**Hand-over after customer visit: enclosed benchtop soldering robot**

The customer is a small sheet-metal and machining firm that sells production equipment through dealers. Its buyers solder through-hole joints on small series of boards and want repeatable joints without an open machine on the bench. Volume is 200 a year. It is a middle-priced product, so cost matters, but not ahead of reliability. There is no money for press tools or moulds, and two fitters assemble each machine.

**Work**
- Fixtures up to 200 mm wide, 220 mm deep and 10 kg, loaded by hand at the front. Joints lie 40 to 110 mm above the table, and all must be reachable.
- Speeds: 800 mm/s across and in depth, 400 mm/s vertically, 180 degrees/s when turning the iron.
- The vertical axis is rated for 3 kg, including the iron and everything that turns with it.
- The iron turns through at least 270 degrees and can be set to lean up to 15 degrees.
- The tip returns to a joint within 0.1 mm and presses with 1.5 to 4 N, as set. It must lift by itself if power or air fails.
- Solder wire of 0.8 to 1.2 mm from 500 g spools, fed at 50 mm/s.
- Tip up to 450 °C, earthed, and cleaned without an operator.

**Site**
- Cabinet at most 800 mm wide; 1,200 mm with the operator's screen. Overall depth 950 mm, height 1,000 mm, mass 115 kg.
- 230 V, 900 W, and compressed air at 5 bar.
- Flux fumes must be filtered before they reach the room.

**Safety and service**
- A hand in the loading opening must stop all motion. Protective distances follow ISO 13855. Restart only by a deliberate reset.
- Dealers do routine adjustment and greasing with hand keys, without taking the soldering head off.

## Design

## What the work asks of the axes

The laden table moves about 12 kg: 10 kg of fixture and 2 kg of table. The head moves about 11.4 kg: 7 kg of carriage and feeder, 1.4 kg of slide and the rated 3 kg. These own masses are estimates. The vertical axis lifts 4.4 kg, or 43 N.

Joints span 70 mm in height, and the tip must also clear components, so I give the vertical axis 100 mm. The horizontal strokes are 420 mm. That is more than the fixture needs, because the table must come forward for loading and the head must reach a cleaning cup beside it.

## Who moves: board or bridge

| Question | Option | At the brief's limits |
|---|---|---|
| Layout | **Table in depth, head across a fixed bridge** | About 12 kg on each axis; the board comes to the operator |
| | Fixed table, travelling bridge | Bridge profile, rails and motor add about 5 kg to the head; both ends need guiding; the board stays deep inside |
| Horizontal drive | **Belt, 60 mm a turn** | 800 mm/s at 800 rpm |
| | Screw, 20 mm lead | 2,400 rpm, where a stepper has little torque left |
| Vertical drive | **Screw, 20 mm lead** | About 250 N peak from 0.9 N m |
| | Belt, 60 mm a turn | 0.9 N m / 9.55 mm = 94 N, against 43 N of weight |
| Tip pressure | **Air against a spring** | A few newtons; a height error of 1 mm changes them by about 0.3 N |
| | Vertical axis presses | A height error can put up to 250 N on the board |

## One channel for both horizontal axes

Table and bridge share one extruded section, 112 mm wide, with two hollow legs. Each carries two 15 mm rails, 550 mm long and 60 mm apart. One rail lies against a milled shoulder; the other follows it.

- **Drive:** a 2 N m stepper on a 20-tooth, 3 mm pitch pulley gives 2 / 0.00955 = 209 N peak. At the rated 120 N, 12 kg accelerates at 10 m/s² and reaches full speed in 32 mm.
- **Shaft:** a bearing beyond the pulley shares the belt's pull with the motor.
- **Guides:** the head's weight, taken at the spindle, acts 151 mm ahead of the guide blocks: 112 N × 0.151 m = 17 N m. Over 60 mm and two blocks a rail, that is about 140 N a block.
- **End stops:** 12 kg at 0.8 m/s carries just under 4 J, and each buffer takes 6 J. The blocks still have 8 mm of rail when the saddle touches.

## A head that turns the iron about its tip

The slide runs on two 12 mm rails. Its screw would run back under load, so the motor has a power-off brake. That motor hangs above the bridge and drives the screw by a 1:1 belt, which keeps the head to 227 mm high.

The spindle is hollow, with a 13 mm bore, in two angular-contact bearings. Its 0.45 N m motor drives it 3:1: 1.3 N m peak, 0.9 N m rated. Taking 3 kg at 50 mm radius, 180 degrees/s in 0.1 s needs 0.0075 × 31.4 = 0.24 N m. The range is 330 degrees.

The iron leans in an arc centred on the set-down tip, so the tip stays on the spindle axis. The slot gives 21.5 degrees. Its pins have 0.03 mm of play over 23.6 mm, which can shift the tip 0.2 mm at 169 mm. The tip is therefore centred again after each change of lean.

## A light touch that fails upward

An 8 mm air cylinder pushes the iron down against a spring of 7.5 N raised and 15 N set down. At 0.29 MPa: 14.6 N of air + 2.5 N of iron − 15 N of spring = 2.1 N on the joint. From 1.5 to 4 N takes only 0.28 to 0.33 MPa, so this circuit gets its own precision regulator. Without air, 7.5 N still lifts the 2.5 N iron.

## Wire, leads and fumes

A toothed wheel and a sprung, grooved wheel grip the solder with about 13 N. At one turn a second, the 16 mm wheel feeds 50 mm/s. Only the wire turns the grooved wheel, so marks on its rim reveal a jam.

Head cables rise in the right column and cross in a chain of 53 mm bend radius. Heater cores, thermocouple, earth and two air tubes hang in a loop beside the slide, then pass down the spindle. A ceiling fan draws fumes through carbon and out above the door.

## Pieces for 200 machines

Profile dies are the only dedicated form tools. Sheet parts come from laser and press brake, and milled parts from plate.

| Pieces | Material | Process |
|---|---|---|
| Panels, roof, decks, head cover, hood | Steel DC01 | Laser, bend or roll, powder coat |
| Channel, bridge, columns, axis covers | Aluminium 6063-T6 | Extrude, saw, machine, anodise |
| Front posts, monitor arm | Aluminium 6063-T6 | Saw tube, machine, powder coat |
| Base plate | Aluminium 6061-T6, 10 mm | Laser, drill, ream, tap, anodise |
| Saddles, head plates, slide, pulley brackets | Aluminium 6061-T6 | Mill, anodise |
| Spindle shaft, bearing spacers | Stainless 303 | Turn, grind |
| Ring nut | Steel 11SMnPb30 | Turn, blacken |
| Feed wheel | Steel 42CrMo4 | Turn, hob, harden |
| Wire nozzles, needle holder | Brass C360 | Turn, nickel-plate the holder |
| Windows, door | Acrylic | Laser |

Guides, ball screw, motors, belts, bearings, air slide, induction iron, supplies and safety devices are bought.

## Stopping it

A light curtain watches the loading gap, and a coded switch watches the door above. Either one, or the emergency stop, opens two contactors in series in the motor supply. It also cuts the brake and valves: the brake falls, the air is dumped and the iron rises. Only the reset button restores power.

## Building and servicing

Stands, columns and electrics go on the base plate first, then the table axis, bridge, head and iron, and the cabinet last. Dowels locate both channels and the head. The decks slide out to the rear to open the electrics.

Holes in the side and rear panels reach the two horizontal belts' tension screws, those in the bridge's cover its idler's screw and guides, and those in the head's bottom plate its guides and screw. The table's guides and its belt's locked idler lie under a cover, so fixture plate and cover come off first: eight screws. The head's own two belts are tensioned by shifting their motors in slots, once upper rear panel, hood, feeder and head cover are off. The heads of four link screws stand in that cover's sides. Closed holes would trap it until these screws came out, with only dowels and the two lower screws holding the head; an 18 mm slot in each side, open to the rear, lets it slide off forward past them.

## Check against the brief

- **Reach:** met. The plate is 224 × 250 mm; the tip reaches 210 mm to each side of its centre, 138 mm to its front and 282 mm to its rear.
- **Loading the largest fixtures:** missed with the table fully forward. A fixture 220 mm deep and more than 49 mm high then interrupts the light curtain, also during homing. Loading it further back doesn't help: the hand in the curtain cuts the motors' power, and the table must home again. Such fixtures have to wait until a door replaces the curtain.
- **Joint height:** met, 32 to 132 mm above the plate. A board laid flat on the plate can't be soldered.
- **Table load, 3 kg vertical load and speeds:** to be tested at full load; the forces worked out above leave room.
- **Turn and lean:** met, 330 and 21.5 degrees.
- **Return within 0.1 mm:** to be tested. There are no encoders, so a lost step shows only at the next homing.
- **Tip force and lift:** to be tested; the calculated forces fit, but the seals' friction isn't known.
- **Wire:** speed and spool met; feeding each diameter is to be tested.
- **Tip:** earth met. Heating to 450 °C with the heater limited, and cleaning by an air jet over the cup, are to be tested.
- **Size:** met. Cabinet 700 mm wide, 1,065 mm with screen, 843 mm deep, 885 mm high.
- **Mass:** about 100 kg, estimated; met.
- **Supplies:** 5 bar met. With the heater at its full 400 W, rated outputs total 400 + 350 + 100 = 850 W; at an assumed 85% efficiency they would draw 1,000 W, over the 900 W allowed. The heater's generator is therefore set to at most 200 W before delivery: 650 / 0.85 = 765 W, so 900 W is met by calculation, with room for the stronger fan and the door's lock, but slower heating. The draw at the inlet, and the 24 V supply's load with both, are to be measured.
- **Fumes:** missed; they are drawn through carbon, which doesn't hold back fine particles. A HEPA filter must go ahead of it, with a fan chosen for the added resistance. The spool passes only 24 mm below the carbon, so filters and fan must move forward, clear of the head, and the longer door needs air slits too narrow for a finger; capture, above all of fine particles, is to be tested.
- **Hand detection and ISO 13855:** missed. The lowest beam is 94 mm above the deck, and the parked table projects 23 mm through the curtain's plane, so there is no protective distance. Table and head also have no brakes, so they coast once their power is cut. This needs a further guard before sale: the door must reach down to the deck in place of the curtain, and stay locked until table and head stand still. The table's channel stands in the door's plane up to 32 mm above the deck, so a cut-out around it that lets no finger through has to be worked out. Opening it must no longer cut the heater, or the tip cools at each loading. A tip of up to 450 °C then stays within the operator's reach, so a shield for it has to be worked out too. How long they coast has to be measured, and the operator gets a door to open at each loading.
- **Deliberate reset:** met.
- **Service with hand keys, head in place:** met. The head's own belts need the most taken off, but the screws that hold the head stay in.
- **Price:** not costed.
- **Assembly by two fitters:** not shown; the hours a machine takes, at 200 a year, have to be worked out before release.

## Still to be drawn

The model below doesn't have these yet:

- **Holding up release:** locked door with its wiring, air slits and cut-out around the table's channel, shield for the hot tip, HEPA filter with its fan and their place further forward.

design.py (build123d, millimetres) builds the pieces and their assembly, and ends with product, the parts list, where each made piece names the folder of its shop programs. Its other words: bodies: what moves as one, the first standing still; joins: how the copies of a body hold; joints: a tree, each at 0 in the pose drawn; stops: copies that meet at the end of a range; couples: gears, screws, belts and cables; springs: their two ends; cables: drawn only; order: each copy with the way it comes from, and how far; show: about six seconds of the product at work; carries: the load of its use; yearly: how many are made in a year; spec: the ratings, loads, sizes and flows of such a product; drives: what moves each axis; tools: tool points with their payload; unit: two parts of one bought reducer or screw. Part 1 of 6:

FILE: design.py
"""Enclosed benchtop soldering robot: table (Y), head on a fixed bridge (X), slide (Z), spindle (R) and wire feeder."""
from functools import cache
from math import acos, atan2, cos, degrees, hypot, pi, radians, sin, tan

from build123d import *

# ---------------------------------------------------------------- standards
PITCH = {2: 0.4, 2.5: 0.45, 3: 0.5, 4: 0.7, 5: 0.8, 6: 1, 8: 1.25, 10: 1.5}          # ISO 261
CLEAR = {2: 2.4, 2.5: 2.9, 3: 3.4, 4: 4.5, 5: 5.5, 6: 6.6, 8: 9}                       # ISO 273
CAP_HEAD = {2: 3.8, 2.5: 4.5, 3: 5.5, 4: 7, 5: 8.5, 6: 10, 8: 13}                      # ISO 4762
HEX_KEY = {2: 1.5, 2.5: 2, 3: 2.5, 4: 3, 5: 4, 6: 5, 8: 6}
BUTTON_HEAD = {2.5: (4.7, 1.4), 3: (5.7, 1.65), 4: (7.6, 2.2)}                         # ISO 7380
WASHERS = {3: (3.2, 7, 0.5), 4: (4.3, 9, 0.8), 5: (5.3, 10, 1), 8: (8.4, 16, 1.6)}      # ISO 7089, in steel or nylon
NUTS, LOCKNUT_HIGH = {3: (5.5, 2.4), 4: (7, 3.2), 8: (13, 6.8)}, {4: 5, 8: 9.2}        # ISO 4032, ISO 10511
SHOULDER_SCREWS = {4: (3, 4, 6, 2.5), 5: (4, 4, 9, 4)}                                 # by the shoulder: thread, its length, head, its height
CLINCH_HOLE = 4.2                                                                      # M3 self-clinching nuts and standoffs
NEMA23_SIDE, NEMA23_HOLES, NEMA23_PILOT, NEMA23_SHAFT = 57, 47.14, 38.1, 8
NEMA17_SIDE, NEMA17_HOLES, NEMA17_PILOT, NEMA17_SHAFT = 42, 31, 22, 5
MGN15 = dict(w=15, h=10, pitch=40, sink=4.5, block_w=32, block_l=42, block_h=16, holes=(20, 25), tap=4)
MGN12 = dict(w=12, h=8, pitch=25, sink=4.5, block_w=27, block_l=34.7, block_h=13, holes=(15, 20), tap=3.5)
VESA = 100
LEAD_IN = 0.5
DOWEL_PRESS, DOWEL_SLIP, DOWEL_DEEP = -0.02, 0.03, 10                                   # reamed under and over the pin; how far a 4 mm pin goes in

WAY = {"+X": (1, 0, 0), "-X": (-1, 0, 0), "+Y": (0, 1, 0), "-Y": (0, -1, 0), "+Z": (0, 0, 1), "-Z": (0, 0, -1)}
HANGING = (Align.CENTER, Align.CENTER, Align.MAX)
CUT = Mode.SUBTRACT


# ---------------------------------------------------------------- patterns and features
def grid(us, vs):
    return [(u, v) for u in us for v in vs]


def both(half, middle=0):
    return (middle - half, middle + half)


def row(first, pitch, count):
    return [first + k * pitch for k in range(count)]


def square(side, u=0, v=0):
    return grid(both(side / 2, u), both(side / 2, v))


def polar(radius, angle, u=0, v=0):
    return (u + radius * cos(radians(angle)), v + radius * sin(radians(angle)))


def mirrored(half):
    """A whole outline from its right half."""
    return [*half, *((-p[0], *p[1:]) for p in half[::-1])]


def on(face, level, points):
    """Places on the face that looks along "+X", "-Z" ...; points give the other two coordinates in the order x, y, z."""
    k = "XYZ".index(face[1])
    return [Location(Plane((*p[:k], level, *p[k:2]), z_dir=WAY[face])) for p in points]


def sweep_along(axis, start, end, sketch, mode):
    plane = {"X": Plane.YZ.offset(start), "Y": Plane.XZ.offset(-start), "Z": Plane.XY.offset(start)}[axis]
    extrude(plane * sketch, amount=end - start, dir=WAY["+" + axis], mode=mode)


def outline(points):
    """A polygon; a third number rounds that corner."""
    flat = [p[:2] for p in points]
    clockwise = sum(a[0] * b[1] - a[1] * b[0] for a, b in zip(flat, flat[1:] + flat[:1])) < 0
    with BuildSketch() as sketch:
        Polygon(*(flat[::-1] if clockwise else flat), align=None)
        for radius in sorted({p[2] for p in points if len(p) > 2 and p[2]}):
            fillet([sketch.vertices().sort_by_distance(p[:2])[0] for p in points if p[2:] == (radius,)], radius)
    return sketch.sketch


def prism(axis, start, end, points, mode=Mode.ADD):
    sweep_along(axis, start, end, outline(points), mode)


def block(xs, ys, zs, radius=0, axis="Z", mode=Mode.ADD):
    """A box between limits, with the edges along axis rounded."""
    limits = dict(X=sorted(xs), Y=sorted(ys), Z=sorted(zs))
    start, end = limits.pop(axis)
    (u0, u1), (v0, v1) = limits.values()
    prism(axis, start, end, [(u, v, radius) for u, v in ((u0, v0), (u1, v0), (u1, v1), (u0, v1))], mode)


def rod(axis, start, end, d, points=((0, 0),), mode=Mode.ADD):
    with Locations(*on("+" + axis, end, points)):
        Cylinder(d / 2, end - start, align=HANGING, mode=mode)


def slots(axis, start, end, length, width, points, angle=0, mode=CUT):
    with BuildSketch() as sketch:
        with Locations(*points):
            SlotOverall(length, width, rotation=angle)
    sweep_along(axis, start, end, sketch.sketch, mode)


def hexagon(start, end, across, mode=Mode.ADD):
    with BuildSketch() as sketch:
        RegularPolygon(across / 2, 6, major_radius=False)
    sweep_along("Z", start, end, sketch.sketch, mode)


def turned(points, mode=Mode.ADD):
    """Revolves (diameter, z) points about Z."""
    revolve(Plane.XZ * outline([(d / 2, *rest) for d, *rest in points]), Axis.Z, mode=mode)


def hole(places, d, depth):
    with Locations(*places):
        Cylinder(d / 2, depth, align=HANGING, mode=CUT)


def tapped(places, m, depth):
    """A blind thread, with its tap drill three pitches deeper."""
    hole(places, m, depth)
    hole(places, round(m - PITCH[m], 2), depth + 3 * PITCH[m])


def counterbored(places, m, depth, sink=None):
    hole(places, CLEAR[m], depth)
    hole(places, CAP_HEAD[m] + 1, sink or m + 0.5)


def doweled(places, d, depth, fit=DOWEL_PRESS):
    """A reamed blind hole, 1.5 deeper than its pin goes in."""
    hole(places, d + fit, depth + 1.5)


def lead_in(places, d, size=LEAD_IN):
    with Locations(*places):
        Cone(d / 2, d / 2 + size, size, align=HANGING, mode=CUT)


def countersunk(places, m, depth):
    hole(places, CLEAR[m], depth)
    lead_in(places, CLEAR[m], (2.24 * m - CLEAR[m]) / 2)


def fold(axis, start, end, points, t):
    """Bent sheet, seen along axis. One face follows points and the metal lies to their left.
    Bends have an inner radius of t, or the radius on that face that a third number gives."""
    face = [Vector(p[:2]) for p in points]
    ways = [(b - a).normalized() for a, b in zip(face, face[1:])]
    left = [Vector(-w.Y, w.X) for w in ways]
    shifts = [left[0] * t, *((a + b) * (t / (1 + a.dot(b))) for a, b in zip(left, left[1:])), left[-1] * t]
    turns = [0, *(1 if a.cross(b).Z > 0 else -1 for a, b in zip(ways, ways[1:])), 0]
    radii = [p[2] if len(p) > 2 else {0: 0, 1: 2 * t, -1: t}[turn] for p, turn in zip(points, turns)]
    near = [(p.X, p.Y, r) for p, r in zip(face, radii)]
    far = [(p.X + s.X, p.Y + s.Y, r - turn * t) for p, s, r, turn in zip(face, shifts, radii, turns)]
    prism(axis, start, end, near + far[::-1])


def toothed(start, end, teeth, outside, depth):
    """The rim of a timing pulley."""
    with BuildSketch() as sketch:
        Circle(outside / 2)
        with PolarLocations(outside / 2 - depth / 4, teeth):
            Circle(depth * 0.75, mode=CUT)
    sweep_along("Z", start, end, sketch.sketch, Mode.ADD)


# ---------------------------------------------------------------- standard parts
@cache
def make_cap_screw(m, length):
    head = CAP_HEAD[m]
    with BuildPart() as screw:
        turned([(0, -length), (0.76 * m, -length), (m, 0.12 * m - length), (m, 0), (head, 0), (head, 0.9 * m), (head - 0.2 * m, m), (0, m)])
        hexagon(0.45 * m, m, HEX_KEY[m], CUT)
    return screw.part


@cache
def make_button_screw(m, length):
    head, high = BUTTON_HEAD[m]
    with BuildPart() as screw:
        turned([(0, -length), (0.76 * m, -length), (m, 0.12 * m - length), (m, 0), (head, 0), (head, 0.15 * high), (0.8 * head, 0.7 * high), (0.45 * head, high), (0, high)])
        hexagon(0.35 * high, high, 0.6 * m, CUT)
    return screw.part


@cache
def make_countersunk_screw(m, length):
    with BuildPart() as screw:
        turned([(0, -length), (0.8 * m, -length), (m, 0.1 * m - length), (m, -0.62 * m), (2.24 * m, 0), (0, 0)])
        hexagon(-0.44 * m, 0, 0.63 * m, CUT)
    return screw.part


@cache
def make_set_screw(m, length):
    with BuildPart() as screw:
        turned([(0, -length), (0.76 * m, -length), (m, 0.12 * m - length), (m, 0), (0, 0)])
        hexagon(-0.39 * length, 0, m / 2, CUT)
    return screw.part


@cache
def make_nut(m, across, high):
    with BuildPart() as nut:
        hexagon(0, high, across)
        turned([(m, 0), (across, 0), (1.2 * across, 0.17 * high), (1.2 * across, 0.83 * high), (across, high), (m, high)], Mode.INTERSECT)
    return nut.part


@cache
def make_locknut(m):
    across, high = NUTS[m]
    with BuildPart() as nut:
        add(make_nut(m, across, high))
        turned([(m, high), (0.94 * across, high), (0.8 * across, LOCKNUT_HIGH[m]), (m, LOCKNUT_HIGH[m])])
    return nut.part


@cache
def make_clinch_nut(m):
    with BuildPart() as nut:
        turned([(m, -0.9), (CLINCH_HOLE, -0.9), (CLINCH_HOLE, 0), (6.3, 0), (6.3, 1.5), (m, 1.5)])
    return nut.part


@cache
def make_shoulder_screw(d, long):
    """The shoulder stands on z = 0."""
    m, thread, head, high = SHOULDER_SCREWS[d]
    with BuildPart() as screw:
        turned([(0, -thread), (0.76 * m, -thread), (m, 0.12 * m - thread), (m, 0), (d, 0), (d, long), (head, long), (head, long + high), (0, long + high)])
        hexagon(long + 1, long + high, d / 2, CUT)
    return screw.part


@cache
def make_ring(bore, outside, high):
    """Washers, and the rings of ball bearings."""
    with BuildPart() as ring:
        turned([(bore, 0), (outside, 0), (outside, high), (bore, high)])
    return ring.part


@cache
def make_stud(m, length):
    with BuildPart() as stud:
        turned([(0, 0), (m, 0), (m, length - 0.12 * m), (0.76 * m, length), (0, length)])
    return stud.part


@cache
def make_dowel(d, length):
    with BuildPart() as dowel:
        turned([(0, 0), (0.8 * d, 0), (d, 0.1 * d), (d, length - 0.1 * d), (0.8 * d, length), (0, length)])
    return dowel.part


PILLAR_STUD, PILLAR_HOLE = 4, 10


@cache
def make_pillar(length):
    """M3 hexagon spacer, male below and female above."""
    with BuildPart() as pillar:
        hexagon(0, length, 5.5)
        rod("Z", -PILLAR_STUD, 0, 3)
        hole(on("+Z", length, [(0, 0)]), 3, min(PILLAR_HOLE, length - 1))
    return pillar.part


def bearing_rings(bore, outside, width):
    step = (outside - bore) * 0.32
    return make_ring(bore, bore + step, width), make_ring(bore + step + 0.1, outside, width)


@cache
def make_motor(side, holes, pilot, shaft, length):
    """Case of a stepper motor, its face on z = 0."""
    half, corner = side / 2, side / 10
    with BuildPart() as motor:
        prism("Z", -length, 0, mirrored([(half - corner, -half), (half, corner - half), (half, half - corner), (half - corner, half)]))
        if side == NEMA23_SIDE:
            block(both(half), both(half), (-5, 0), 4)
            rod("Z", -length, -5, 12, square(holes + 2), CUT)
            hole(on("+Z", 0, square(holes)), 5, 5)
        else:
            hole(on("+Z", 0, square(holes)), 3, 5)
        rod("Z", 0, 1.6, pilot)
        hole(on("+Z", 1.6, [(0, 0)]), shaft + 0.1, 26.7)
        block((half - 1, half + MOTOR_SOCKET), both(7), (2 - length, 10 - length))
    return motor.part


MOTOR_SOCKET = 4


@cache
def make_rotor(shaft, length, flat_end=None):
    with BuildPart() as rotor:
        turned([(0, -25), (shaft, -25), (shaft, length - LEAD_IN), (shaft - 2 * LEAD_IN, length), (0, length)])
        block((shaft / 2 - 0.5, shaft), both(shaft), (3, flat_end or length), mode=CUT)
    return rotor.part


@cache
def make_pulley(teeth, pitch, width, bore, hub, hub_length, screws=("+X",)):
    """Timing pulley: hub from z = 0, a flange each side of the teeth, and M3 set screws in the hub."""
    outside, top = pulley_outside(teeth, pitch), hub_length + width + 2
    with BuildPart() as pulley:
        rod("Z", 0, hub_length, hub)
        rod("Z", hub_length, hub_length + 1, outside + 5)
        toothed(hub_length + 1, top - 1, teeth, outside, 0.38 * pitch)
        rod("Z", top - 1, top, outside + 5)
        hole(on("+Z", top, [(0, 0)]), bore, top)
        for face in screws:
            hole(on(face, hub / 2, [(0, hub_length / 2)]), 3, hub / 2)
        if teeth == R_TEETH[1]:
            hole(on("+Z", top, R_FLAG_SCREWS), 2.5, 6)
    return pulley.part


def pulley_outside(teeth, pitch):
    return round(teeth * pitch / pi - 0.25 * pitch, 1)


BELT_BACK = 1.2


@cache
def make_belt(first, second, centres, width):
    """A closed timing belt on pulleys of two outside diameters, along +x; its teeth are left off"""
    angle = degrees(acos((first - second) / 2 / centres))
    with BuildPart() as belt:
        for back, mode in ((BELT_BACK, Mode.ADD), (0, CUT)):
            a, b = polar(first / 2 + back, angle), polar(second / 2 + back, angle, centres)
            with BuildSketch() as loop:
                with BuildLine():
                    Line(a, b)
                    ThreePointArc(b, (centres + second / 2 + back, 0), (b[0], -b[1]))
                    Line((b[0], -b[1]), (a[0], -a[1]))
                    ThreePointArc((a[0], -a[1]), (-first / 2 - back, 0), a)
                make_face()
            extrude(amount=width, dir=WAY["+Z"], mode=mode)
    return belt.part


def rail_holes(size, length):
    count = int((length - 12) // size["pitch"]) + 1
    return row((length - (count - 1) * size["pitch"]) / 2, size["pitch"], count)


def rail_section(size, play=0):
    half, high = size["w"] / 2 + play, size["h"]
    return mirrored([(half, 0), (half, high - 4.5), (half - 1.2, high - 3), (half, high - 1.5), (half, high + play)])


def make_rail(size, length):
    holes = on("+Z", size["h"], grid(rail_holes(size, length), [0]))
    with BuildPart() as rail:
        prism("X", 0, length, rail_section(size))
        hole(holes, 3.5, size["h"])
        hole(holes, 6, size["sink"])
    return rail.part


def block_holes(size, along=0, across=0):
    return grid(both(size["holes"][0] / 2, along), both(size["holes"][1] / 2, across))


def make_rail_block(size):
    half, wide, top = size["block_l"] / 2, size["block_w"] / 2, size["block_h"]
    with BuildPart() as carriage:
        block(both(half - 6), both(wide), (top / 4, top))
        block(both(half), both(wide - 0.4), (top / 4, top - 0.4))
        prism("X", -half, half, rail_section(size, 0.04), CUT)
        hole(on("+Z", top, block_holes(size)), 3, size["tap"])
    return carriage.part


SENSOR_HIGH, SENSOR_BASE = 19, 3
SENSOR_SCREWS = grid([-10], both(4.5))


def make_home_sensor():
    """Slotted optical switch; the flag passes along x."""
    with BuildPart() as sensor:
        block((-14, 3), both(9), (0, SENSOR_BASE))
        block(both(3), both(6.7), (0, SENSOR_HIGH))
        block(both(3), both(2.5), (10, SENSOR_HIGH), mode=CUT)
        hole(on("+Z", SENSOR_BASE, SENSOR_SCREWS), CLEAR[2.5], SENSOR_BASE)
    return sensor.part


SWITCH_THICK, SWITCH_SCREWS, SWITCH_REACH = 6, grid([0], both(3.25)), 6.3


def make_lever_switch():
    """Subminiature lever switch; it is drawn pressed. Its lever springs out 2.7 farther and switches half way."""
    with BuildPart() as switch:
        block((-2.5, 4), both(6.5), (0, SWITCH_THICK))
        prism("Z", 1, 5, [(4, 6), (SWITCH_REACH, -5), (SWITCH_REACH, -7), (SWITCH_REACH - 0.4, -7), (SWITCH_REACH - 0.4, -5), (4, 4)])
        hole(on("+Z", SWITCH_THICK, SWITCH_SCREWS), 2.1, SWITCH_THICK)
    return switch.part


# ================================================================ cabinet
# Its pieces share one origin: on the bench, under the middle of the posts' front faces.
SHEET = 1.5
HALF, BOTTOM, TOP = 350, 25, 885
SKIN = HALF - SHEET                                    # inner face of the side panels
DECK = 172
DECK_UNDER = DECK - SHEET
BASE_UNDER = BOTTOM + SHEET
BASE_THICK = 10
BASE = BASE_UNDER + BASE_THICK
ROOF = TOP - 2 * SHEET                                 # underside
CEILING_PILLAR = 55
CEILING = ROOF - CEILING_PILLAR - SHEET                # underside
PLATE_HALF, PLATE_REAR = 346, 747.5                    # base plate, roof and ceiling
FEET = grid(both(302), (62, 665))
FOOT_D = 32

POST_WIDE, POST_DEEP, POST_WALL = 38, 50, 4
OPENING = HALF - POST_WIDE
POST_X = HALF - POST_WIDE / 2
POST_BUTTONS, USB_PORTS, PENDANT_PORT = (844, 807), (163, 122), 81
USB_CUT = (7, 14.5)
POST_SLOTS = grid([27], (650, 720, 787))
POST_CABLES, POST_HOLE = (38, 101), 16
STRIP_THICK, STRIP_Y, STRIP_BOTTOM = 6, (-3, 27), 175
STRIP_FACE = OPENING - STRIP_THICK
STRIP_SCREWS = grid([18], (193, 408, 605))
BRACKET_Y, BRACKET_WIDE, BRACKET_THICK, BRACKET_LEG, BRACKET_HOLES = 39, 16, 4, 40, (18, 32)
BRACKET_ON_POST = grid([BRACKET_Y], [BASE + h for h in BRACKET_HOLES] + [ROOF - h for h in BRACKET_HOLES])
BRACKET_ON_PLATE = grid([side * (OPENING - h) for side in (-1, 1) for h in BRACKET_HOLES], [BRACKET_Y])

COLUMN_IN, COLUMN_FRONT, COLUMN_REAR = 320, 635, 748
COLUMN_MID = (COLUMN_FRONT + COLUMN_REAR) / 2
COLUMN_ENDS = grid(both(333), both(47.5, COLUMN_MID))
COLUMN_DOWELS = grid(both(COLUMN_IN + 4.5), both(47.5, COLUMN_MID))
COLUMN_VOIDS = (both(18, COLUMN_MID - 22), both(18, COLUMN_MID + 22))
RISER_Y, RISER_FOOT, RISER_EXITS, RISER_HOLE = COLUMN_MID + 22, 105, {-1: (740, 853), 1: (596,)}, 32   # the cables' way up each column
COLUMN_ROW = grid([660], row(220, 15, 8))              # tapped for accessories
REAR = COLUMN_REAR + SHEET                             # inner face of the rear panels
REAR_HALF, REAR_SCREW_X, REAR_SPLIT = 340, 331, 448
REAR_SCREWS = dict(lower=(70, 145), window=(205, 415), upper=(495, 675, 855))

SIDE_FLANGE, SIDE_FOOT = 14, 18
KEY_HOLE = 8                                           # for hexagon keys and the grease gun's needle
SIDE_TOP_SCREWS = grid(both(339), (120, 340, 560))
WINDOW_Y, WINDOW_Z, WINDOW_RADIUS = (187, 505), (194, 773), 30
PANE, PANE_Y, PANE_Z = 3, (176, 516), (184, 783)
WINDOW_STUDS = grid((181, 346, 511), (189, 778)) + grid((181, 511), (385, 582))
RELAY_BOX_Y, RELAY_BOX_Z, RELAY_BOX_THICK = (82, 124), (370, 459), 18
RELAY_BOX_STUDS = grid([103], (364, 465))

BULGE, APRON_SLOPE, APRON_RADIUS, APRON_TURN, APRON_STRAIGHT = 38, 25, 115, 42, 225
APRON_KNEE = APRON_STRAIGHT + APRON_RADIUS * tan(radians(APRON_TURN / 2))
APRON_END = (OPENING - APRON_KNEE) * tan(radians(APRON_TURN)) - BULGE
APRON_SCREWS = grid([17], (55, 135))
SLOPE = Plane((0, 0, DECK), x_dir=(1, 0, 0), z_dir=(0, -cos(radians(APRON_SLOPE)), sin(radians(APRON_SLOPE))))
BUTTONS = dict(start=(180, -21), reset=(163, -66), stop=(217, -66))     # on the slope, from its upper edge
STOP_BUTTON, BUTTON_HOLE = (236, -25), 22.3
BEZEL_X, BEZEL_V = -174, (-85, -9.5)
DISPLAYS, DISPLAY = grid([-161], (-37, -65)), (36, 16)
KEYS, KEY = grid([-192], (-31, -59)) + grid([-134], (-31, -42, -59, -70)), 8
LAMPS, LAMP_D = grid([-183], (-30, -37, -44, -58, -65, -72)), 2.5
ROCKER, ROCKER_CUT = (-212, -37), (12.9, 19.2)
CONTROLLER_X, CONTROLLER_V, CONTROLLER_STUDS = (-198, -128), (-77, -24), [(-118, -24), (-208, -72)]

FASCIA_BOTTOM, FASCIA_RADIUS, FASCIA_TURN = 818, 1290, 13
FASCIA_APEX = -STRIP_FACE * tan(radians(FASCIA_TURN))
FASCIA_CENTRE = FASCIA_APEX + FASCIA_RADIUS / cos(radians(FASCIA_TURN))
FASCIA_SCREWS = grid([15], (840, 867))
VENT, VENT_DOT, VENT_PITCH, VENT_COUNT, VENT_ROWS = (14, 7), 3, 26, 21, (831, 842, 853)
CEILING_PILLARS = grid(both(270), (90, 400, 700))
FUME_FAN, FUME_FAN_HOLES, FILTER_D, FILTER_THICK, FAN_THICK = (0, 300), 105, 120, 10, 25
LAMP_Y, LAMP_LONG, LAMP_SCREWS = 120, 400, grid(both(212), [120])

SILL_IN, SILL_TOP, DECK_IN, DECK_FRONT = 318, 183, 57, 2
SILL_Y, SILL_LEDGE, SILL_STUDS = (POST_DEEP + 4, COLUMN_FRONT - 4), 14, grid((110, 346, 580), [160])
SILL_SCREWS = grid(both(SILL_IN - SILL_LEDGE / 2), (120, 560))

DOOR_X, DOOR_Y, DOOR_Z = (-302.5, 304), (1, 6), (449, 816)
HINGE_AXIS, HINGE_Z, HINGE_HIGH, KNUCKLE = (-302, -8), (485, 723), 56, (14, 33)
HINGE_LEAF, DOOR_SWING = 2.5, 197
CATCH_X, CATCH_Z, CATCH_PLATE, CATCH_HOLES = 297.5, (518, 757), (42, 11), 15
HINGE_WING, HINGE_PLATE = 4, (-292, HINGE_HIGH / 2)    # a plate like the catches' backs each wing
HINGE_LEAF_SCREWS, HINGE_DOOR_SCREWS = grid((11, 20), [23.5]), grid(HINGE_PLATE[:1], both(CATCH_HOLES, HINGE_PLATE[1]))
CATCH_SCREWS, KEEPER_THICK = grid([16], both(12)), 3
DOOR_SWITCH_Y, DOOR_SWITCH_Z, DOOR_SWITCH_THICK = (12, 27), (783, 813), 7
DOOR_SWITCH_SCREWS = grid([sum(DOOR_SWITCH_Y) / 2], both(9, sum(DOOR_SWITCH_Z) / 2))
PULL_PLATE = ((227, 264), (465, 500))
CURTAIN_X, CURTAIN_Z, CURTAIN_SIDE, CURTAIN_ENDS = 324, (210, 490), 16, (56, 11)
CURTAIN_SCREWS, CURTAIN_SEAMS = (217, 485), row(307, 37.3, 5)
CUP_AT, CUP_D, CUP_HIGH, CUP_MAGNET = (208, 440), 72, 118, (20, 3)              # beside the table, under the tip's path

MONITOR, MONITOR_SIZE, SCREEN, MONITOR_DEEP = (555, 195, 546), (320, 250), (280, 210), 42
ARM_SECTION, ARM_WALL, ARM_PIVOT = (30, 40), 3, 32
MOUNT_THICK, MOUNT_HALF, ARM_SPACER = 3, 57, 40
ARM_SLEEVE = (9, 12, ARM_SECTION[1] - 2 * ARM_WALL - 0.2)                      # keeps the pivot bolt from crushing the tube
ARM_ROOT = (HALF + ARM_PIVOT, COLUMN_MID)
ARM_TIP = (MONITOR[0], MONITOR[1] + MONITOR_DEEP + ARM_PIVOT)
ARM_LENGTH = hypot(ARM_TIP[0] - ARM_ROOT[0], ARM_TIP[1] - ARM_ROOT[1])
ARM_ENDS, ARM_PIVOTS = (-17, ARM_LENGTH + 17), (ARM_ROOT, ARM_TIP)
ARM_FACE = ARM_SECTION[1] / 2 + WASHERS[8][2]          # with its friction washer
MOUNT_GAP = ARM_FACE + ARM_SPACER


def handed(part, side):
    """The right-hand piece as it is (1), or its mirror image for the left (-1)."""
    return part if side > 0 else mirror(part, Plane.YZ)


def right(points):
    return [p for p in points if p[0] > 0]


def plate_side(rear):
    """The right edge of base plate, roof and ceiling, notched for the post and the side panel's flanges."""
    notch = HALF - SIDE_FLANGE - 2
    return [(OPENING - 2, POST_DEEP + 4, 2), (PLATE_HALF, POST_DEEP + 4), (PLATE_HALF, COLUMN_FRONT - 5), *(rear or [
        (notch, COLUMN_FRONT - 5), (notch, COLUMN_FRONT + 1), (PLATE_HALF, COLUMN_FRONT + 1), (PLATE_HALF, PLATE_REAR)])]


def bowed_plate(z, edge, rear=None):
    """A sheet whose front edge follows the fascia from within."""
    inside = FASCIA_RADIUS - 2.5
    with BuildSketch() as sketch:
        add(outline(mirrored([(STRIP_FACE - 3, -BULGE), (STRIP_FACE - 3, STRIP_Y[1] + 1), (edge, STRIP_Y[1] + 1), (edge, POST_DEEP + 4), *plate_side(rear)[1:]])))
        with Locations((0, FASCIA_CENTRE)):
            Circle(inside, mode=Mode.INTERSECT)
    sweep_along("Z", z, z + SHEET, sketch.sketch, Mode.ADD)


def make_base_plate():
    inset = 2.5
    knee = APRON_KNEE - inset * tan(radians(APRON_TURN / 2))
    end = (OPENING - 2 - knee) * tan(radians(APRON_TURN)) + inset - BULGE
    with BuildPart() as plate:
        prism("Z", BASE_UNDER, BASE, mirrored([(knee, inset - BULGE, APRON_RADIUS - inset), (OPENING - 2, end), *plate_side(None)]))
        for d, points in ((10, FEET), (CLEAR[8], COLUMN_ENDS), (CLEAR[6], STAND_FEET), (4, BRACKET_ON_PLATE + UNIT_SCREWS + EARTH_SCREWS),
                          (3, BOARD_PILLARS), (4 + DOWEL_PRESS, COLUMN_DOWELS + STAND_DOWELS)):
            hole(on("+Z", BASE, points), d, BASE_THICK)
    return plate.part


def make_foot():
    with BuildPart() as foot:
        turned([(0, -BASE_UNDER), (FOOT_D, -BASE_UNDER, 2), (FOOT_D, 0), (10, 0), (10, BASE_THICK), (0, BASE_THICK)])
    return foot.part


def make_column(side):
    with BuildPart() as column:
        block((COLUMN_IN, SKIN), (COLUMN_FRONT, COLUMN_REAR), (BASE, ROOF), 2)
        for void in COLUMN_VOIDS:
            block((COLUMN_IN + 4, SKIN - 4), void, (BASE, ROOF), 2, mode=CUT)
        tapped(on("-Z", BASE, right(COLUMN_ENDS)), 8, 18)
        tapped(on("+Z", ROOF, right(COLUMN_ENDS)), 4, 10)
        tapped(on("-Y", COLUMN_FRONT, grid([BEAM_BOLT_X], both(MODULE_BOLT_U, BEAM_Z))), 6, 10)
        doweled(on("-Z", BASE, right(COLUMN_DOWELS)), 4, 7, DOWEL_SLIP)
        doweled(on("-Y", COLUMN_FRONT, [(BEAM_BOLT_X, BEAM_Z + MODULE_DOWEL_U)]), 4, DOWEL_DEEP)
        tapped(on("+Y", COLUMN_REAR, grid([REAR_SCREW_X], sum(REAR_SCREWS.values(), ()))), 4, 10)
        hole(on("-X", COLUMN_IN, grid([RISER_Y], (RISER_FOOT, *RISER_EXITS[side]))), RISER_HOLE, 4)
        hole(on("-X", COLUMN_IN, COLUMN_ROW), 3, 4)
        hole(on("-X", COLUMN_IN, TRAY_SCREWS), 4, 4)
        if side > 0:
            tapped(on("+X", SKIN, square(VESA, COLUMN_MID, MONITOR[2])), 4, 10)
            hole(on("+X", SKIN, [MONITOR_CABLE]), MONITOR_HOLE, 4)
    return handed(column.part, side)


MONITOR_CABLE, MONITOR_HOLE = (RISER_Y, 455), 20


def make_column_cover(side):
    with BuildPart() as cover:
        fold("Z", BOTTOM, TOP, [(HALF, COLUMN_FRONT + 0.5), (HALF, REAR), (COLUMN_IN + 2, REAR)], SHEET)
        hole(on("+Y", REAR, grid([REAR_SCREW_X], sum(REAR_SCREWS.values(), ()))), CLEAR[4], SHEET)
        if side > 0:
            hole(on("+X", HALF, square(VESA, COLUMN_MID, MONITOR[2])), CLEAR[4], SHEET)
            hole(on("+X", HALF, [MONITOR_CABLE]), MONITOR_HOLE, SHEET)
    return handed(cover.part, side)


def strip_fittings(side):
    """The screws that pass through an edge strip into its post, as (size, points)."""
    if side < 0:
        return [(3, FASCIA_SCREWS + [(y, z + at) for at in HINGE_Z for y, z in HINGE_LEAF_SCREWS])]
    return [(3, FASCIA_SCREWS + [(y, z + at) for at in CATCH_Z for y, z in CATCH_SCREWS] + DOOR_SWITCH_SCREWS)]


def make_post(side):
    with BuildPart() as post:
        block((OPENING, HALF), (0, POST_DEEP), (BOTTOM, TOP - SHEET), 1)
        block((OPENING + POST_WALL, HALF - POST_WALL), (POST_WALL, POST_DEEP - POST_WALL), (BOTTOM, TOP), mode=CUT)
        for d, points in (*strip_fittings(side), (3, STRIP_SCREWS), (4, APRON_SCREWS + BRACKET_ON_POST)):
            hole(on("-X", OPENING, points), d, POST_WALL)
        hole(on("+Y", POST_DEEP, grid([CURTAIN_X], CURTAIN_SCREWS)), 3, POST_WALL)
        if side < 0:
            slots("X", OPENING, OPENING + POST_WALL, 32, 16, POST_SLOTS)
        else:
            hole(on("-X", OPENING, [POST_CABLES]), POST_HOLE, POST_WALL)
            hole(on("-Y", 0, grid([POST_X], POST_BUTTONS)), 16, POST_WALL)          # M16 x 1
            hole(on("-Y", 0, [(POST_X, PENDANT_PORT)]), 19, POST_WALL)              # M19 x 1
            for z in USB_PORTS:
                block(both(USB_CUT[0] / 2, POST_X), (0, POST_WALL), both(USB_CUT[1] / 2, z), 1.6, "Y", CUT)
    return handed(post.part, side)


def make_tube_cap(wide, deep, wall):
    with BuildPart() as cap:
        block(both(wide / 2), both(deep / 2), (0, SHEET), 1)
        block(both(wide / 2 - wall), both(deep / 2 - wall), (-10, 0), 1)
    return cap.part


def make_bush(d, long=5, wall=1):
    """Lines a cable's hole of that diameter"""
    with BuildPart() as bush:
        turned([(d - 2 * wall, -long), (d, -long), (d, 0), (d + 2, 0), (d + 2, 1), (d - 2 * wall, 1)])
    return bush.part


def make_edge_strip(side):
    with BuildPart() as strip:
        block((STRIP_FACE, OPENING), STRIP_Y, (STRIP_BOTTOM, TOP))
        for m, points in (*strip_fittings(side), (3, STRIP_SCREWS)):
            hole(on("-X", STRIP_FACE, points), CLEAR[m], STRIP_THICK)
    return handed(strip.part, side)


def make_corner_bracket(d=4):
    """Tapped under the roof; at a post's foot it has clearance holes, for screws from above."""
    with BuildPart() as bracket:
        fold("Y", -BRACKET_WIDE / 2, BRACKET_WIDE / 2, [(0, BRACKET_LEG), (0, 0), (BRACKET_LEG, 0)], BRACKET_THICK)
        hole(on("-Z", 0, grid(BRACKET_HOLES, [0])), d, BRACKET_THICK)
        hole(on("-X", 0, grid([0], BRACKET_HOLES)), CLEAR[4], BRACKET_THICK)
    return bracket.part


def make_side_panel(side):
    """Its foot hooks under the base plate, its top is screwed to the roof, and its sill to the deck."""
    front, rear, bend = POST_DEEP, COLUMN_FRONT, 2 * SHEET
    with BuildPart() as panel:
        fold("Z", BOTTOM + bend, TOP - bend, [(HALF - SIDE_FLANGE, front), (HALF, front), (HALF, rear), (HALF - SIDE_FLANGE, rear)], SHEET)
        fold("Y", front + bend + 0.5, rear - bend - 0.5, [(HALF - SIDE_FOOT, BOTTOM), (HALF, BOTTOM), (HALF, TOP), (HALF - SIDE_FOOT, TOP)], SHEET)
        block((SKIN, HALF), WINDOW_Y, WINDOW_Z, WINDOW_RADIUS, "X", CUT)
        hole(on("+X", HALF, WINDOW_STUDS + SILL_STUDS + (RELAY_BOX_STUDS if side < 0 else [])), 3, SHEET)
        if side > 0:
            hole(on("+X", HALF, [(COLUMN_FRONT - TENSION_V, BEAM_Z)]), KEY_HOLE, SHEET)       # to the X belt's tension screw
        hole(on("+Z", TOP, right(SIDE_TOP_SCREWS)), CLEAR[3], SHEET)
    return handed(panel.part, side)


def make_side_window():
    with BuildPart() as pane:
        block((0, PANE), PANE_Y, PANE_Z, 5, "X")
        hole(on("+X", PANE, WINDOW_STUDS), 4, PANE)
    return pane.part


def apron_rim(y):
    """Height at which the inner face of the apron's slope stands over y."""
    return DECK + (y - SHEET / cos(radians(APRON_SLOPE))) / tan(radians(APRON_SLOPE))


def apron_station(angle, run=0):
    """A point of the skirt's inner face, round its corner and on along the straight, and the way out there."""
    out = Vector(sin(radians(angle)), -cos(radians(angle)))
    spot = Vector(APRON_STRAIGHT, APRON_RADIUS - BULGE) + out * (APRON_RADIUS - SHEET) + Vector(-out.Y, out.X) * run
    return Vector(spot.X, spot.Y, apron_rim(spot.Y)), out


def apron_run(y):
    return (y - apron_station(APRON_TURN)[0].Y) / sin(radians(APRON_TURN))


def make_apron_skirt():
    def above(angle, run=0):
        spot, out = apron_station(angle, run)
        return Face(Wire.make_polygon([spot - out, spot + out * 3, spot + out * 3 + (0, 0, 100), spot - out + (0, 0, 100)]))
    with BuildPart() as skirt:
        fold("Z", BOTTOM, DECK_UNDER - 2, [(0, -BULGE), (APRON_KNEE, -BULGE, APRON_RADIUS), (OPENING, APRON_END), (OPENING, STRIP_Y[1] + 1)], SHEET)
        block((0, APRON_STRAIGHT), (-BULGE, 0), (apron_rim(SHEET - BULGE), DECK), mode=CUT)
        loft([above(APRON_TURN * k / 8) for k in range(9)], mode=CUT)
        loft([above(APRON_TURN), above(APRON_TURN, apron_run(0.5))], ruled=True, mode=CUT)
        hole(on("+X", OPENING, APRON_SCREWS), CLEAR[4], SHEET)
        mirror(about=Plane.YZ)
    return skirt.part


def make_apron_panel():
    def flat(angle, run=0):
        spot = SLOPE.to_local_coords(apron_station(angle, run)[0])
        return (spot.X, spot.Y)
    lean = tan(radians(APRON_SLOPE))
    corner = (-SHEET * lean, DECK_UNDER)
    bend = -SHEET / cos(radians(APRON_SLOPE)) - 2 * SHEET * tan(radians(45 - APRON_SLOPE / 2))    # where the top flange begins
    end = flat(APRON_TURN, apron_run(SLOPE.from_local_coords((0, bend, -SHEET)).Y))
    with BuildPart() as panel:
        with BuildSketch(SLOPE):
            with BuildLine():
                Line((0, flat(0)[1]), flat(0))
                Spline([flat(APRON_TURN * k / 8) for k in range(9)])
                Polyline(flat(APRON_TURN), end, (0, bend), (0, flat(0)[1]))
            make_face()
        extrude(amount=SHEET, dir=-SLOPE.z_dir)
        fold("X", STAND_HALF + 1, end[0] - 10, [(20, DECK_UNDER), corner, (corner[0] - 10 * lean, corner[1] - 10)], SHEET)
        mirror(about=Plane.YZ)
        with BuildSketch(SLOPE):
            with Locations(*BUTTONS.values(), STOP_BUTTON):
                Circle(BUTTON_HOLE / 2)
            with Locations(*CONTROLLER_STUDS):
                Circle(1.5)
            with Locations(APRON_EARTH):
                Circle(2)
            with Locations(ROCKER):
                Rectangle(*ROCKER_CUT)
            add(outline([(x, v, 2) for x, v in ((CONTROLLER_X[0], CONTROLLER_V[0]), (CONTROLLER_X[1], CONTROLLER_V[0]), (CONTROLLER_X[1], CONTROLLER_V[1]), (CONTROLLER_X[0], CONTROLLER_V[1]))]))
        extrude(amount=SHEET, dir=-SLOPE.z_dir, mode=CUT)
    return panel.part


def make_controller_bezel():
    with BuildPart() as bezel:
        prism("Z", 0, 1, [(BEZEL_X + x, v, r) for x, v, r in mirrored([(53, BEZEL_V[0], 6), (76, BEZEL_V[1], 17)])])
        with BuildSketch():
            for points, size in ((DISPLAYS, DISPLAY), (KEYS, (KEY, KEY)), ([ROCKER], ROCKER_CUT)):
                with Locations(*points):
                    Rectangle(*size)
            with Locations(*LAMPS):
                Circle(LAMP_D / 2)
        extrude(amount=1, mode=CUT)
    return bezel.part


def make_fascia():
    vents = []
    for k, z in enumerate(VENT_ROWS):
        for step in range(1 - VENT_COUNT, VENT_COUNT):
            angle = step * VENT_PITCH / 2 / FASCIA_RADIUS
            out = Vector(sin(angle), -cos(angle))
            vents.append(((step + k) % 2, Location(Plane(Vector(0, FASCIA_CENTRE, z) + out * FASCIA_RADIUS, x_dir=(-out.Y, out.X, 0), z_dir=out))))
    with BuildPart() as fascia:
        fold("Z", FASCIA_BOTTOM, TOP, [(-STRIP_FACE, STRIP_Y[1] - 2), (-STRIP_FACE, 0), (0, FASCIA_APEX, FASCIA_RADIUS), (STRIP_FACE, 0), (STRIP_FACE, STRIP_Y[1] - 2)], SHEET)
        with BuildSketch(mode=Mode.PRIVATE) as slot:
            SlotOverall(*VENT)
        with Locations(*(place for dot, place in vents if not dot)):
            add(Solid.extrude(slot.face().moved(Pos(0, 0, 1)), (0, 0, -4)), mode=CUT)
        hole([place * Pos(0, 0, 1) for dot, place in vents if dot], VENT_DOT, 4)
        for face, level in (("-X", -STRIP_FACE), ("+X", STRIP_FACE)):
            hole(on(face, level, FASCIA_SCREWS), CLEAR[3], SHEET)
    return fascia.part


def make_roof():
    with BuildPart() as roof:
        bowed_plate(ROOF, OPENING - 1)
        for d, points in ((CLEAR[4], COLUMN_ENDS + BRACKET_ON_PLATE), (CLEAR[3], CEILING_PILLARS), (CLINCH_HOLE, SIDE_TOP_SCREWS)):
            hole(on("-Z", ROOF, points), d, SHEET)
    return roof.part


def make_ceiling():
    with BuildPart() as ceiling:
        bowed_plate(CEILING, OPENING - 1, [(COLUMN_IN - 1, COLUMN_FRONT - 5), (COLUMN_IN - 1, PLATE_REAR)])
        rod("Z", CEILING, CEILING + SHEET, FILTER_D + 1, [FUME_FAN], CUT)
        slots("Z", CEILING, CEILING + SHEET, LAMP_LONG, 14, [(0, LAMP_Y)])
        hole(on("-Z", CEILING, CEILING_PILLARS + LAMP_SCREWS), CLEAR[3], SHEET)
        hole(on("-Z", CEILING, square(FUME_FAN_HOLES, *FUME_FAN)), CLINCH_HOLE, SHEET)
        hole(on("-Z", CEILING, [DOOR_SWITCH_CABLE]), SILL_HOLE, SHEET)
    return ceiling.part


DOOR_SWITCH_CABLE = (300, 62)


def make_deck():
    """Slides out to the rear and lays the electrics open; turned over, it is the left one."""
    with BuildPart() as deck:
        prism("Z", -SHEET / 2, SHEET / 2, [(DECK_IN, DECK_FRONT), (OPENING - 2, DECK_FRONT), (OPENING - 2, SILL_Y[0], 2), (SILL_IN - 0.5, SILL_Y[0]), (SILL_IN - 0.5, REAR - 0.5), (DECK_IN, REAR - 0.5)])
        hole(on("+Z", SHEET / 2, right(DECK_SCREWS + SILL_SCREWS)), CLEAR[3], SHEET)
    return deck.part


def make_sill(side):
    """Hangs on the side panel's studs; its ledge carries the deck's outer edge."""
    ledge, web, top = DECK_UNDER - SHEET, SILL_IN + SHEET, SILL_TOP - SHEET
    with BuildPart() as sill:
        fold("Y", *SILL_Y, [(SILL_IN - SILL_LEDGE, ledge), (web, ledge), (web, top), (SKIN - SHEET, top), (SKIN - SHEET, SILL_STUDS[0][1] - 7)], SHEET)
        hole(on("+X", SKIN, SILL_STUDS), CLEAR[3], SHEET)
        hole(on("+Z", SILL_TOP, [SILL_CABLE]), SILL_HOLE, SHEET)
        hole(on("-Z", ledge, right(SILL_SCREWS)), CLINCH_HOLE, SHEET)
    return handed(sill.part, side)


SILL_CABLE, SILL_HOLE = (333, 82), 12


def rear_sheet(bottom, top, thick, screws, d=CLEAR[4]):
    block(both(REAR_HALF), (REAR, REAR + thick), (bottom, top), 2, "Y")
    hole(on("-Y", REAR, grid(both(REAR_SCREW_X), screws)), d, thick)


def make_lower_rear_panel():
    with BuildPart() as panel:
        rear_sheet(BOTTOM, DECK_UNDER - 2 * SHEET, SHEET, REAR_SCREWS["lower"])
        for middle in both((STAND_HALF + SILL_IN) / 2):
            fold("X", *both(115, middle), [(REAR + SHEET, DECK - 15), (REAR + SHEET, DECK_UNDER), (REAR - 14, DECK_UNDER)], SHEET)
        for x, z in BASE_FANS:
            slots("Y", REAR, REAR + SHEET, 56, 5, grid([x], row(z - 28, 8, 8)))
            hole(on("-Y", REAR, square(BASE_FAN_HOLES, x, z)), CLEAR[4], SHEET)
        slots("Y", REAR, REAR + SHEET, 60, 5, grid(both(35), row(55, 9, 7)))
        block(both(INLET_CUT[0] / 2, INLET[0]), (REAR, REAR + SHEET), both(INLET_CUT[1] / 2, INLET[1]), 2, "Y", CUT)
        for d, points in ((CLINCH_HOLE, grid(both(INLET_SCREWS, INLET[0]), [INLET[1]]) + SERVICE_SCREWS), (4, [REAR_EARTH]), (14.3, AIR_INLETS), (SMALL_HOLE, [DUMP_CABLE]),
                          (KEY_HOLE, [(0, Y_SEAT + TENSION_V)])):
            hole(on("-Y", REAR, points), d, SHEET)
    return panel.part


def make_rear_window():
    with BuildPart() as pane:
        rear_sheet(DECK - 0.5, REAR_SPLIT - 0.5, PANE, REAR_SCREWS["window"], 5.5)        # room for the acrylic to grow
    return pane.part


def make_upper_rear_panel():
    with BuildPart() as panel:
        rear_sheet(REAR_SPLIT + 2 * SHEET, TOP, SHEET, REAR_SCREWS["upper"])
        fold("X", 2 - COLUMN_IN, COLUMN_IN - 2, [(REAR - 16, REAR_SPLIT), (REAR + SHEET, REAR_SPLIT), (REAR + SHEET, REAR_SPLIT + 20)], SHEET)
    return panel.part


def make_door():
    screws = [(x, z + at) for at in HINGE_Z for x, z in HINGE_DOOR_SCREWS] + [(CATCH_X, z) for at in CATCH_Z for z in both(CATCH_HOLES, at)]
    with BuildPart() as door:
        block(DOOR_X, DOOR_Y, DOOR_Z, 2, "Y")
        hole(on("-Y", DOOR_Y[0], screws), 4, DOOR_Y[1] - DOOR_Y[0])
    return door.part


def make_hinge_leaf():
    """The half of a glass-door hinge that is screwed to the post, with the pin."""
    with BuildPart() as leaf:
        block((-STRIP_FACE, HINGE_LEAF - STRIP_FACE), (HINGE_AXIS[1], 25), KNUCKLE)
        rod("Z", *KNUCKLE, 10, [HINGE_AXIS])
        rod("Z", KNUCKLE[1], HINGE_HIGH - 2, 5, [HINGE_AXIS])
        rod("Z", HINGE_HIGH - 2, HINGE_HIGH - 0.5, 7, [HINGE_AXIS])
        hole(on("-X", -STRIP_FACE, HINGE_LEAF_SCREWS), CLEAR[3], HINGE_LEAF)
    return leaf.part


def make_hinge_wing():
    x, y = HINGE_AXIS
    with BuildPart() as wing:
        block((x + 6, x + 15), (DOOR_Y[0] - HINGE_WING, DOOR_Y[0]), (0, HINGE_HIGH), 1)
        block((x, x + 8), (y, DOOR_Y[0]), (KNUCKLE[1], HINGE_HIGH))
        rod("Z", KNUCKLE[1], HINGE_HIGH, 10, [HINGE_AXIS])
        rod("Z", KNUCKLE[1], HINGE_HIGH, 5.1, [HINGE_AXIS], CUT)
        rod("Z", HINGE_HIGH - 2.1, HINGE_HIGH, 7.1, [HINGE_AXIS], CUT)
        hole(on("+Y", DOOR_Y[0], HINGE_DOOR_SCREWS), 3, HINGE_WING)
    return wing.part


def make_catch_plate(d, thick):
    """With clearance holes it spreads two screws' load on the acrylic; tapped, it is the magnet's keeper."""
    with BuildPart() as plate:
        slots("Y", 0, thick, *CATCH_PLATE, [(0, 0)], 90, Mode.ADD)
        hole(on("-Y", 0, grid([0], both(CATCH_HOLES))), d, thick)
    return plate.part


def make_magnet_catch():
    with BuildPart() as catch:
        block((STRIP_FACE - 12, STRIP_FACE), (DOOR_Y[1] + KEEPER_THICK, 22), both(10))
        block((STRIP_FACE - 3, STRIP_FACE), (11, 22), both(17))
        block((STRIP_FACE - 12, STRIP_FACE - 3), (11, 22), both(17), mode=CUT)
        block((STRIP_FACE - 12, STRIP_FACE), (11, 22), both(8))
        hole(on("+X", STRIP_FACE, CATCH_SCREWS), CLEAR[3], 3)
    return catch.part


def make_door_switch():
    with BuildPart() as switch:
        block((STRIP_FACE - DOOR_SWITCH_THICK, STRIP_FACE), DOOR_SWITCH_Y, DOOR_SWITCH_Z, 2, "X")
        hole(on("+X", STRIP_FACE, DOOR_SWITCH_SCREWS), CLEAR[3], DOOR_SWITCH_THICK)
    return switch.part


def make_door_magnet():
    with BuildPart() as magnet:
        block((DOOR_X[1] - 11, DOOR_X[1] - 0.5), (DOOR_Y[1], DOOR_SWITCH_Y[0] - 1), DOOR_SWITCH_Z, 2, "Y")
    return magnet.part


def make_pull_plate():
    """Marks where the door is pulled open."""
    with BuildPart() as plate:
        block(PULL_PLATE[0], (DOOR_Y[0] - 1, DOOR_Y[0]), PULL_PLATE[1], 1, "Y")
    return plate.part


def make_dross_cup():
    """The tip dips into it to be blown clean"""
    with BuildPart() as cup:
        turned([(0, 0), (CUP_D, 0, 2), (CUP_D, CUP_HIGH), (CUP_D - 1.2, CUP_HIGH), (CUP_D - 1.2, 4), (0, 4)])
        rod("Z", 0, CUP_MAGNET[1], CUP_MAGNET[0] + 0.2, mode=CUT)
    return cup.part


def make_cup_magnet():
    with BuildPart() as magnet:
        rod("Z", 0, CUP_MAGNET[1], CUP_MAGNET[0])
    return magnet.part


def make_light_curtain():
    """Emitter or receiver, without its end brackets; the lens looks along +x."""
    half = CURTAIN_SIDE / 2
    with BuildPart() as bar:
        block(both(half), both(half), (CURTAIN_Z[0] + CURTAIN_ENDS[0], CURTAIN_Z[1] - CURTAIN_ENDS[1]), 1.5)
        block((half - 1, half), both(3.5), CURTAIN_Z, mode=CUT)
    return bar.part


def make_curtain_lens():
    with BuildPart() as lens:
        block((CURTAIN_SIDE / 2 - 1, CURTAIN_SIDE / 2), both(3.5), (CURTAIN_Z[0] + CURTAIN_ENDS[0], CURTAIN_Z[1] - CURTAIN_ENDS[1]))
        for z in CURTAIN_SEAMS:
            block(both(0.5, CURTAIN_SIDE / 2), both(3.5), both(1, z), mode=CUT)
    return lens.part

def make_curtain_end(upper):
    half = CURTAIN_SIDE / 2
    with BuildPart() as end:
        block(both(half), both(half), (CURTAIN_Z[1] - CURTAIN_ENDS[1], CURTAIN_Z[1]) if upper else (CURTAIN_Z[0], CURTAIN_Z[0] + CURTAIN_ENDS[0]), 1)
        hole(on("+Y", half, [(0, CURTAIN_SCREWS[upper])]), CLEAR[3], CURTAIN_SIDE)
    return end.part


def make_curtain_relay():
    with BuildPart() as box:
        block((0, RELAY_BOX_THICK), RELAY_BOX_Y, RELAY_BOX_Z, 2, "X")
        block((0, PANE), both(8, RELAY_BOX_STUDS[0][0]), (RELAY_BOX_Z[0] - 11, RELAY_BOX_Z[1] + 11), 3, "X")
        hole(on("+X", PANE, RELAY_BOX_STUDS), CLEAR[3], PANE)
    return box.part


def make_monitor():
    wide, high = MONITOR_SIZE
    with BuildPart() as monitor:
        block(both(wide / 2), (0, 14), both(high / 2), 14, "Y")
        fillet(monitor.faces().sort_by(Axis.Y)[0].edges(), 2)
        block(both(wide / 2 - 22), (14, MONITOR_DEEP), both(high / 2 - 22), 10, "Y")
        block(both(SCREEN[0] / 2), (0, 3), both(SCREEN[1] / 2), axis="Y", mode=CUT)
        rod("Z", -high / 2 - 2, -high / 2, 6, grid(row(58, 13.5, 5), [5]))
        hole(on("+Y", MONITOR_DEEP, square(VESA)), 4, 10)                           # VESA 100
    return monitor.part


def make_screen():
    with BuildPart() as screen:
        block(both(SCREEN[0] / 2 - 1.2), (1.5, 3), both(SCREEN[1] / 2 - 1.2), axis="Y")
    return screen.part


def make_monitor_mount():
    """A VESA 100 plate on y = 0 with two tapered lugs folded toward +y"""
    outer, reach = MOUNT_GAP + MOUNT_THICK, ARM_PIVOT + 14
    with BuildPart() as mount:
        fold("X", -MOUNT_HALF, MOUNT_HALF, [(reach, outer), (0, outer), (0, -outer), (reach, -outer)], MOUNT_THICK)
        prism("Z", -outer, outer, mirrored([(MOUNT_HALF, 0), (MOUNT_HALF, 16), (14, reach, 10)]), Mode.INTERSECT)
        hole(on("-Y", 0, square(VESA)), CLEAR[4], MOUNT_THICK)
        hole(on("+Z", outer, [(0, ARM_PIVOT)]), 8.4, 2 * outer)
    return mount.part


def make_monitor_arm():
    wide, high = ARM_SECTION
    with BuildPart() as arm:
        block(ARM_ENDS, both(wide / 2), both(high / 2), 1, "X")
        block(ARM_ENDS, both(wide / 2 - ARM_WALL), both(high / 2 - ARM_WALL), axis="X", mode=CUT)
        hole(on("+Z", high / 2, grid((0, ARM_LENGTH), [0])), 8.2, high)
    return arm.part


# ================================================================ belt axes X and Y
# Both are built along +x (s) from the motor's axis, across y (u), and up z (v) from the mounting face.
TRAVEL, PARKED = 420, 2                                # between the buffers; distance from the first as drawn
MODULE_HALF, LEG_IN, WALL_IN, WALL_TOP = 56, 32, 52, 51
WEB, PAD, PAD_TOP = (24, 32), (21, 39), 36
RAIL_U, RAIL_START, RAIL_LENGTH, BLOCK_S = 30, 30, 550, 36
DATUM = 1                                              # height of the shoulder that one rail of each pair lies against
SADDLE_HALF = (RAIL_LENGTH - TRAVEL) / 2               # the saddle meets the buffers while its blocks have 8 of rail left
SADDLE_UNDER, SADDLE_THICK = PAD_TOP + MGN15["block_h"], 10
SADDLE_TOP = SADDLE_UNDER + SADDLE_THICK
CARRIAGE = RAIL_START + SADDLE_HALF + PARKED
RAIL_SCREWS = grid([RAIL_START + s for s in rail_holes(MGN15, RAIL_LENGTH)], both(RAIL_U))
BLOCKS = grid(both(BLOCK_S), both(RAIL_U))
BLOCK_SCREWS = [p for s, u in BLOCKS for p in block_holes(MGN15, s, u)]
BUFFER_D, BUFFER_LONG, BUFFER_FOOT, BUFFER_U = 17, 16, 3, 33
SADDLE_MID = SADDLE_UNDER + SADDLE_THICK / 2
STOP_FOOT, STOP_WALL, STOP_SCREW, STOP_SINK = 11, 8, 8, 6
STOPS = [Pos(s, BUFFER_U, PAD_TOP) * Rot(0, 0, turn) for s, turn in ((RAIL_START, 180), (RAIL_START + RAIL_LENGTH, 0))]
BUFFER_SEAT = on("-X", BUFFER_LONG, [(0, SADDLE_MID - PAD_TOP)])[0]
SENSOR_AT, SENSOR_CABLE, SMALL_HOLE = (15, -RAIL_U), (38, -15.5), 8
MODULE_BOLT_U, END_SCREWS, END_THICK = 45.5, grid(both(29), [30]), 10
MODULE_DOWEL_U = 38.5
BELT_TEETH, BELT_PITCH, BELT_WIDE, BELT_V = 20, 3, 15, 35                        # HTD 3M
TOOTH_WIDE, TOOTH_DEEP = 2, 1.3                        # grooves for HTD 3M teeth
BELT_RADIUS = pulley_outside(BELT_TEETH, BELT_PITCH) / 2
AXIS_MOTOR_LONG, PULLEY_HUB = 76, 7
PULLEY_V, PULLEY_SCREWS = BELT_V - 1.5 - PULLEY_HUB, ("+X", "+Y")
OUTBOARD, OUTBOARD_SEAT, OUTBOARD_V = (8, 16, 5), 16.03, 54                      # 688 bearing, set in retaining compound
OUTBOARD_TOP, OUTBOARD_SCREWS = OUTBOARD_V + OUTBOARD[2] + 1, grid([-27], both(8))
AXIS_SHAFT = OUTBOARD_V + OUTBOARD[2] - WEB[0]
TENSION_V, IDLER_TOP = 17, 52
JAW_SCREWS, JAW_THICK, BELT_BLOCK_SCREWS = grid(both(6), [55]), 3, grid(both(21), [1.5])
FLAG_SCREWS, FLAG_V = grid((6, 11.5), [0]), 57
COVER_WALL, COVER_UNDER, COVER_SCREW_U = 4, SADDLE_TOP + 1, 40

Y_MOTOR, Y_SEAT, Y_ENDS, Y_IDLER = 63, 130, (-52, 670), 645
Y_AXIS = Location(Plane((0, Y_MOTOR, Y_SEAT), x_dir=(0, 1, 0), z_dir=(0, 0, 1)))
Y_COVER_HALF, Y_COVER_TOP = 66, 74
Y_COVER_SCREWS = grid((Y_ENDS[0] - END_THICK / 2, Y_ENDS[1] + END_THICK / 2), both(COVER_SCREW_U))
STANDS, STAND_THICK, STAND_HALF = (-40, 320, 620), 15, 75
STAND_FEET = grid(both(60), [Y_MOTOR + s for s in STANDS])
STAND_DOWELS = grid(both(48), [Y_MOTOR + s for s in STANDS])
DECK_SCREWS = grid(both(70.5), [Y_MOTOR + s for s in STANDS])                    # beside the Y cover
TABLE_SIZE, TABLE_THICK, RISER_HIGH, RISER_U, RISER_HALF = (250, 224), 8, 17, 76, 38
TABLE_UNDER = SADDLE_TOP + RISER_HIGH
TABLE_SCREWS, TOOLING_HOLES, TABLE_DOWELS = grid(both(30), both(RISER_U)), grid(both(19), both(66)), grid([0], both(RISER_U))
TABLE_GRID = [(s, u) for s, u in grid(row(-110, 20, 12), row(-100, 20, 11)) if (abs(s), abs(u)) != (30, 80)]

BEAM_Z, X_MOTOR, BEAM_HALF, BEAM_BOLT_X, X_IDLER = 653, -290, 334, 327, 600
X_AXIS = Location(Plane((X_MOTOR, COLUMN_FRONT, BEAM_Z), x_dir=(1, 0, 0), z_dir=(0, -1, 0)))
X_ENDS = both(BEAM_HALF, -X_MOTOR)
X_COVER_HALF, X_COVER_TOP, X_COVER_SCREW = 55, 77, 320
X_COVER_SCREWS = grid(both(X_COVER_SCREW, -X_MOTOR), both(COVER_SCREW_U))
X_BOLTS = both(BEAM_BOLT_X, -X_MOTOR)
X_COVER_PORTS = [(X_IDLER, 0), *grid([215 - X_MOTOR], both(RAIL_U))]             # to the idler's screw, and to grease the rails

TRAY_Y, TRAY_FLOOR, TRAY_SCREWS = (640, 742), 584, grid((660, 680), [600])
CHAIN_Y, CHAIN_SECTION, CHAIN_RADIUS, CHAIN_FIXED = 713, (40, 20), 53, -20
CHAIN_LOW = TRAY_FLOOR + SHEET + CHAIN_SECTION[1] / 2
CHAIN_HIGH = CHAIN_LOW + 2 * CHAIN_RADIUS
CHAIN_LOOP, CHAIN_MOVING = -250, -240
CHAIN_SCREW_U = both(16.5, CHAIN_Y)
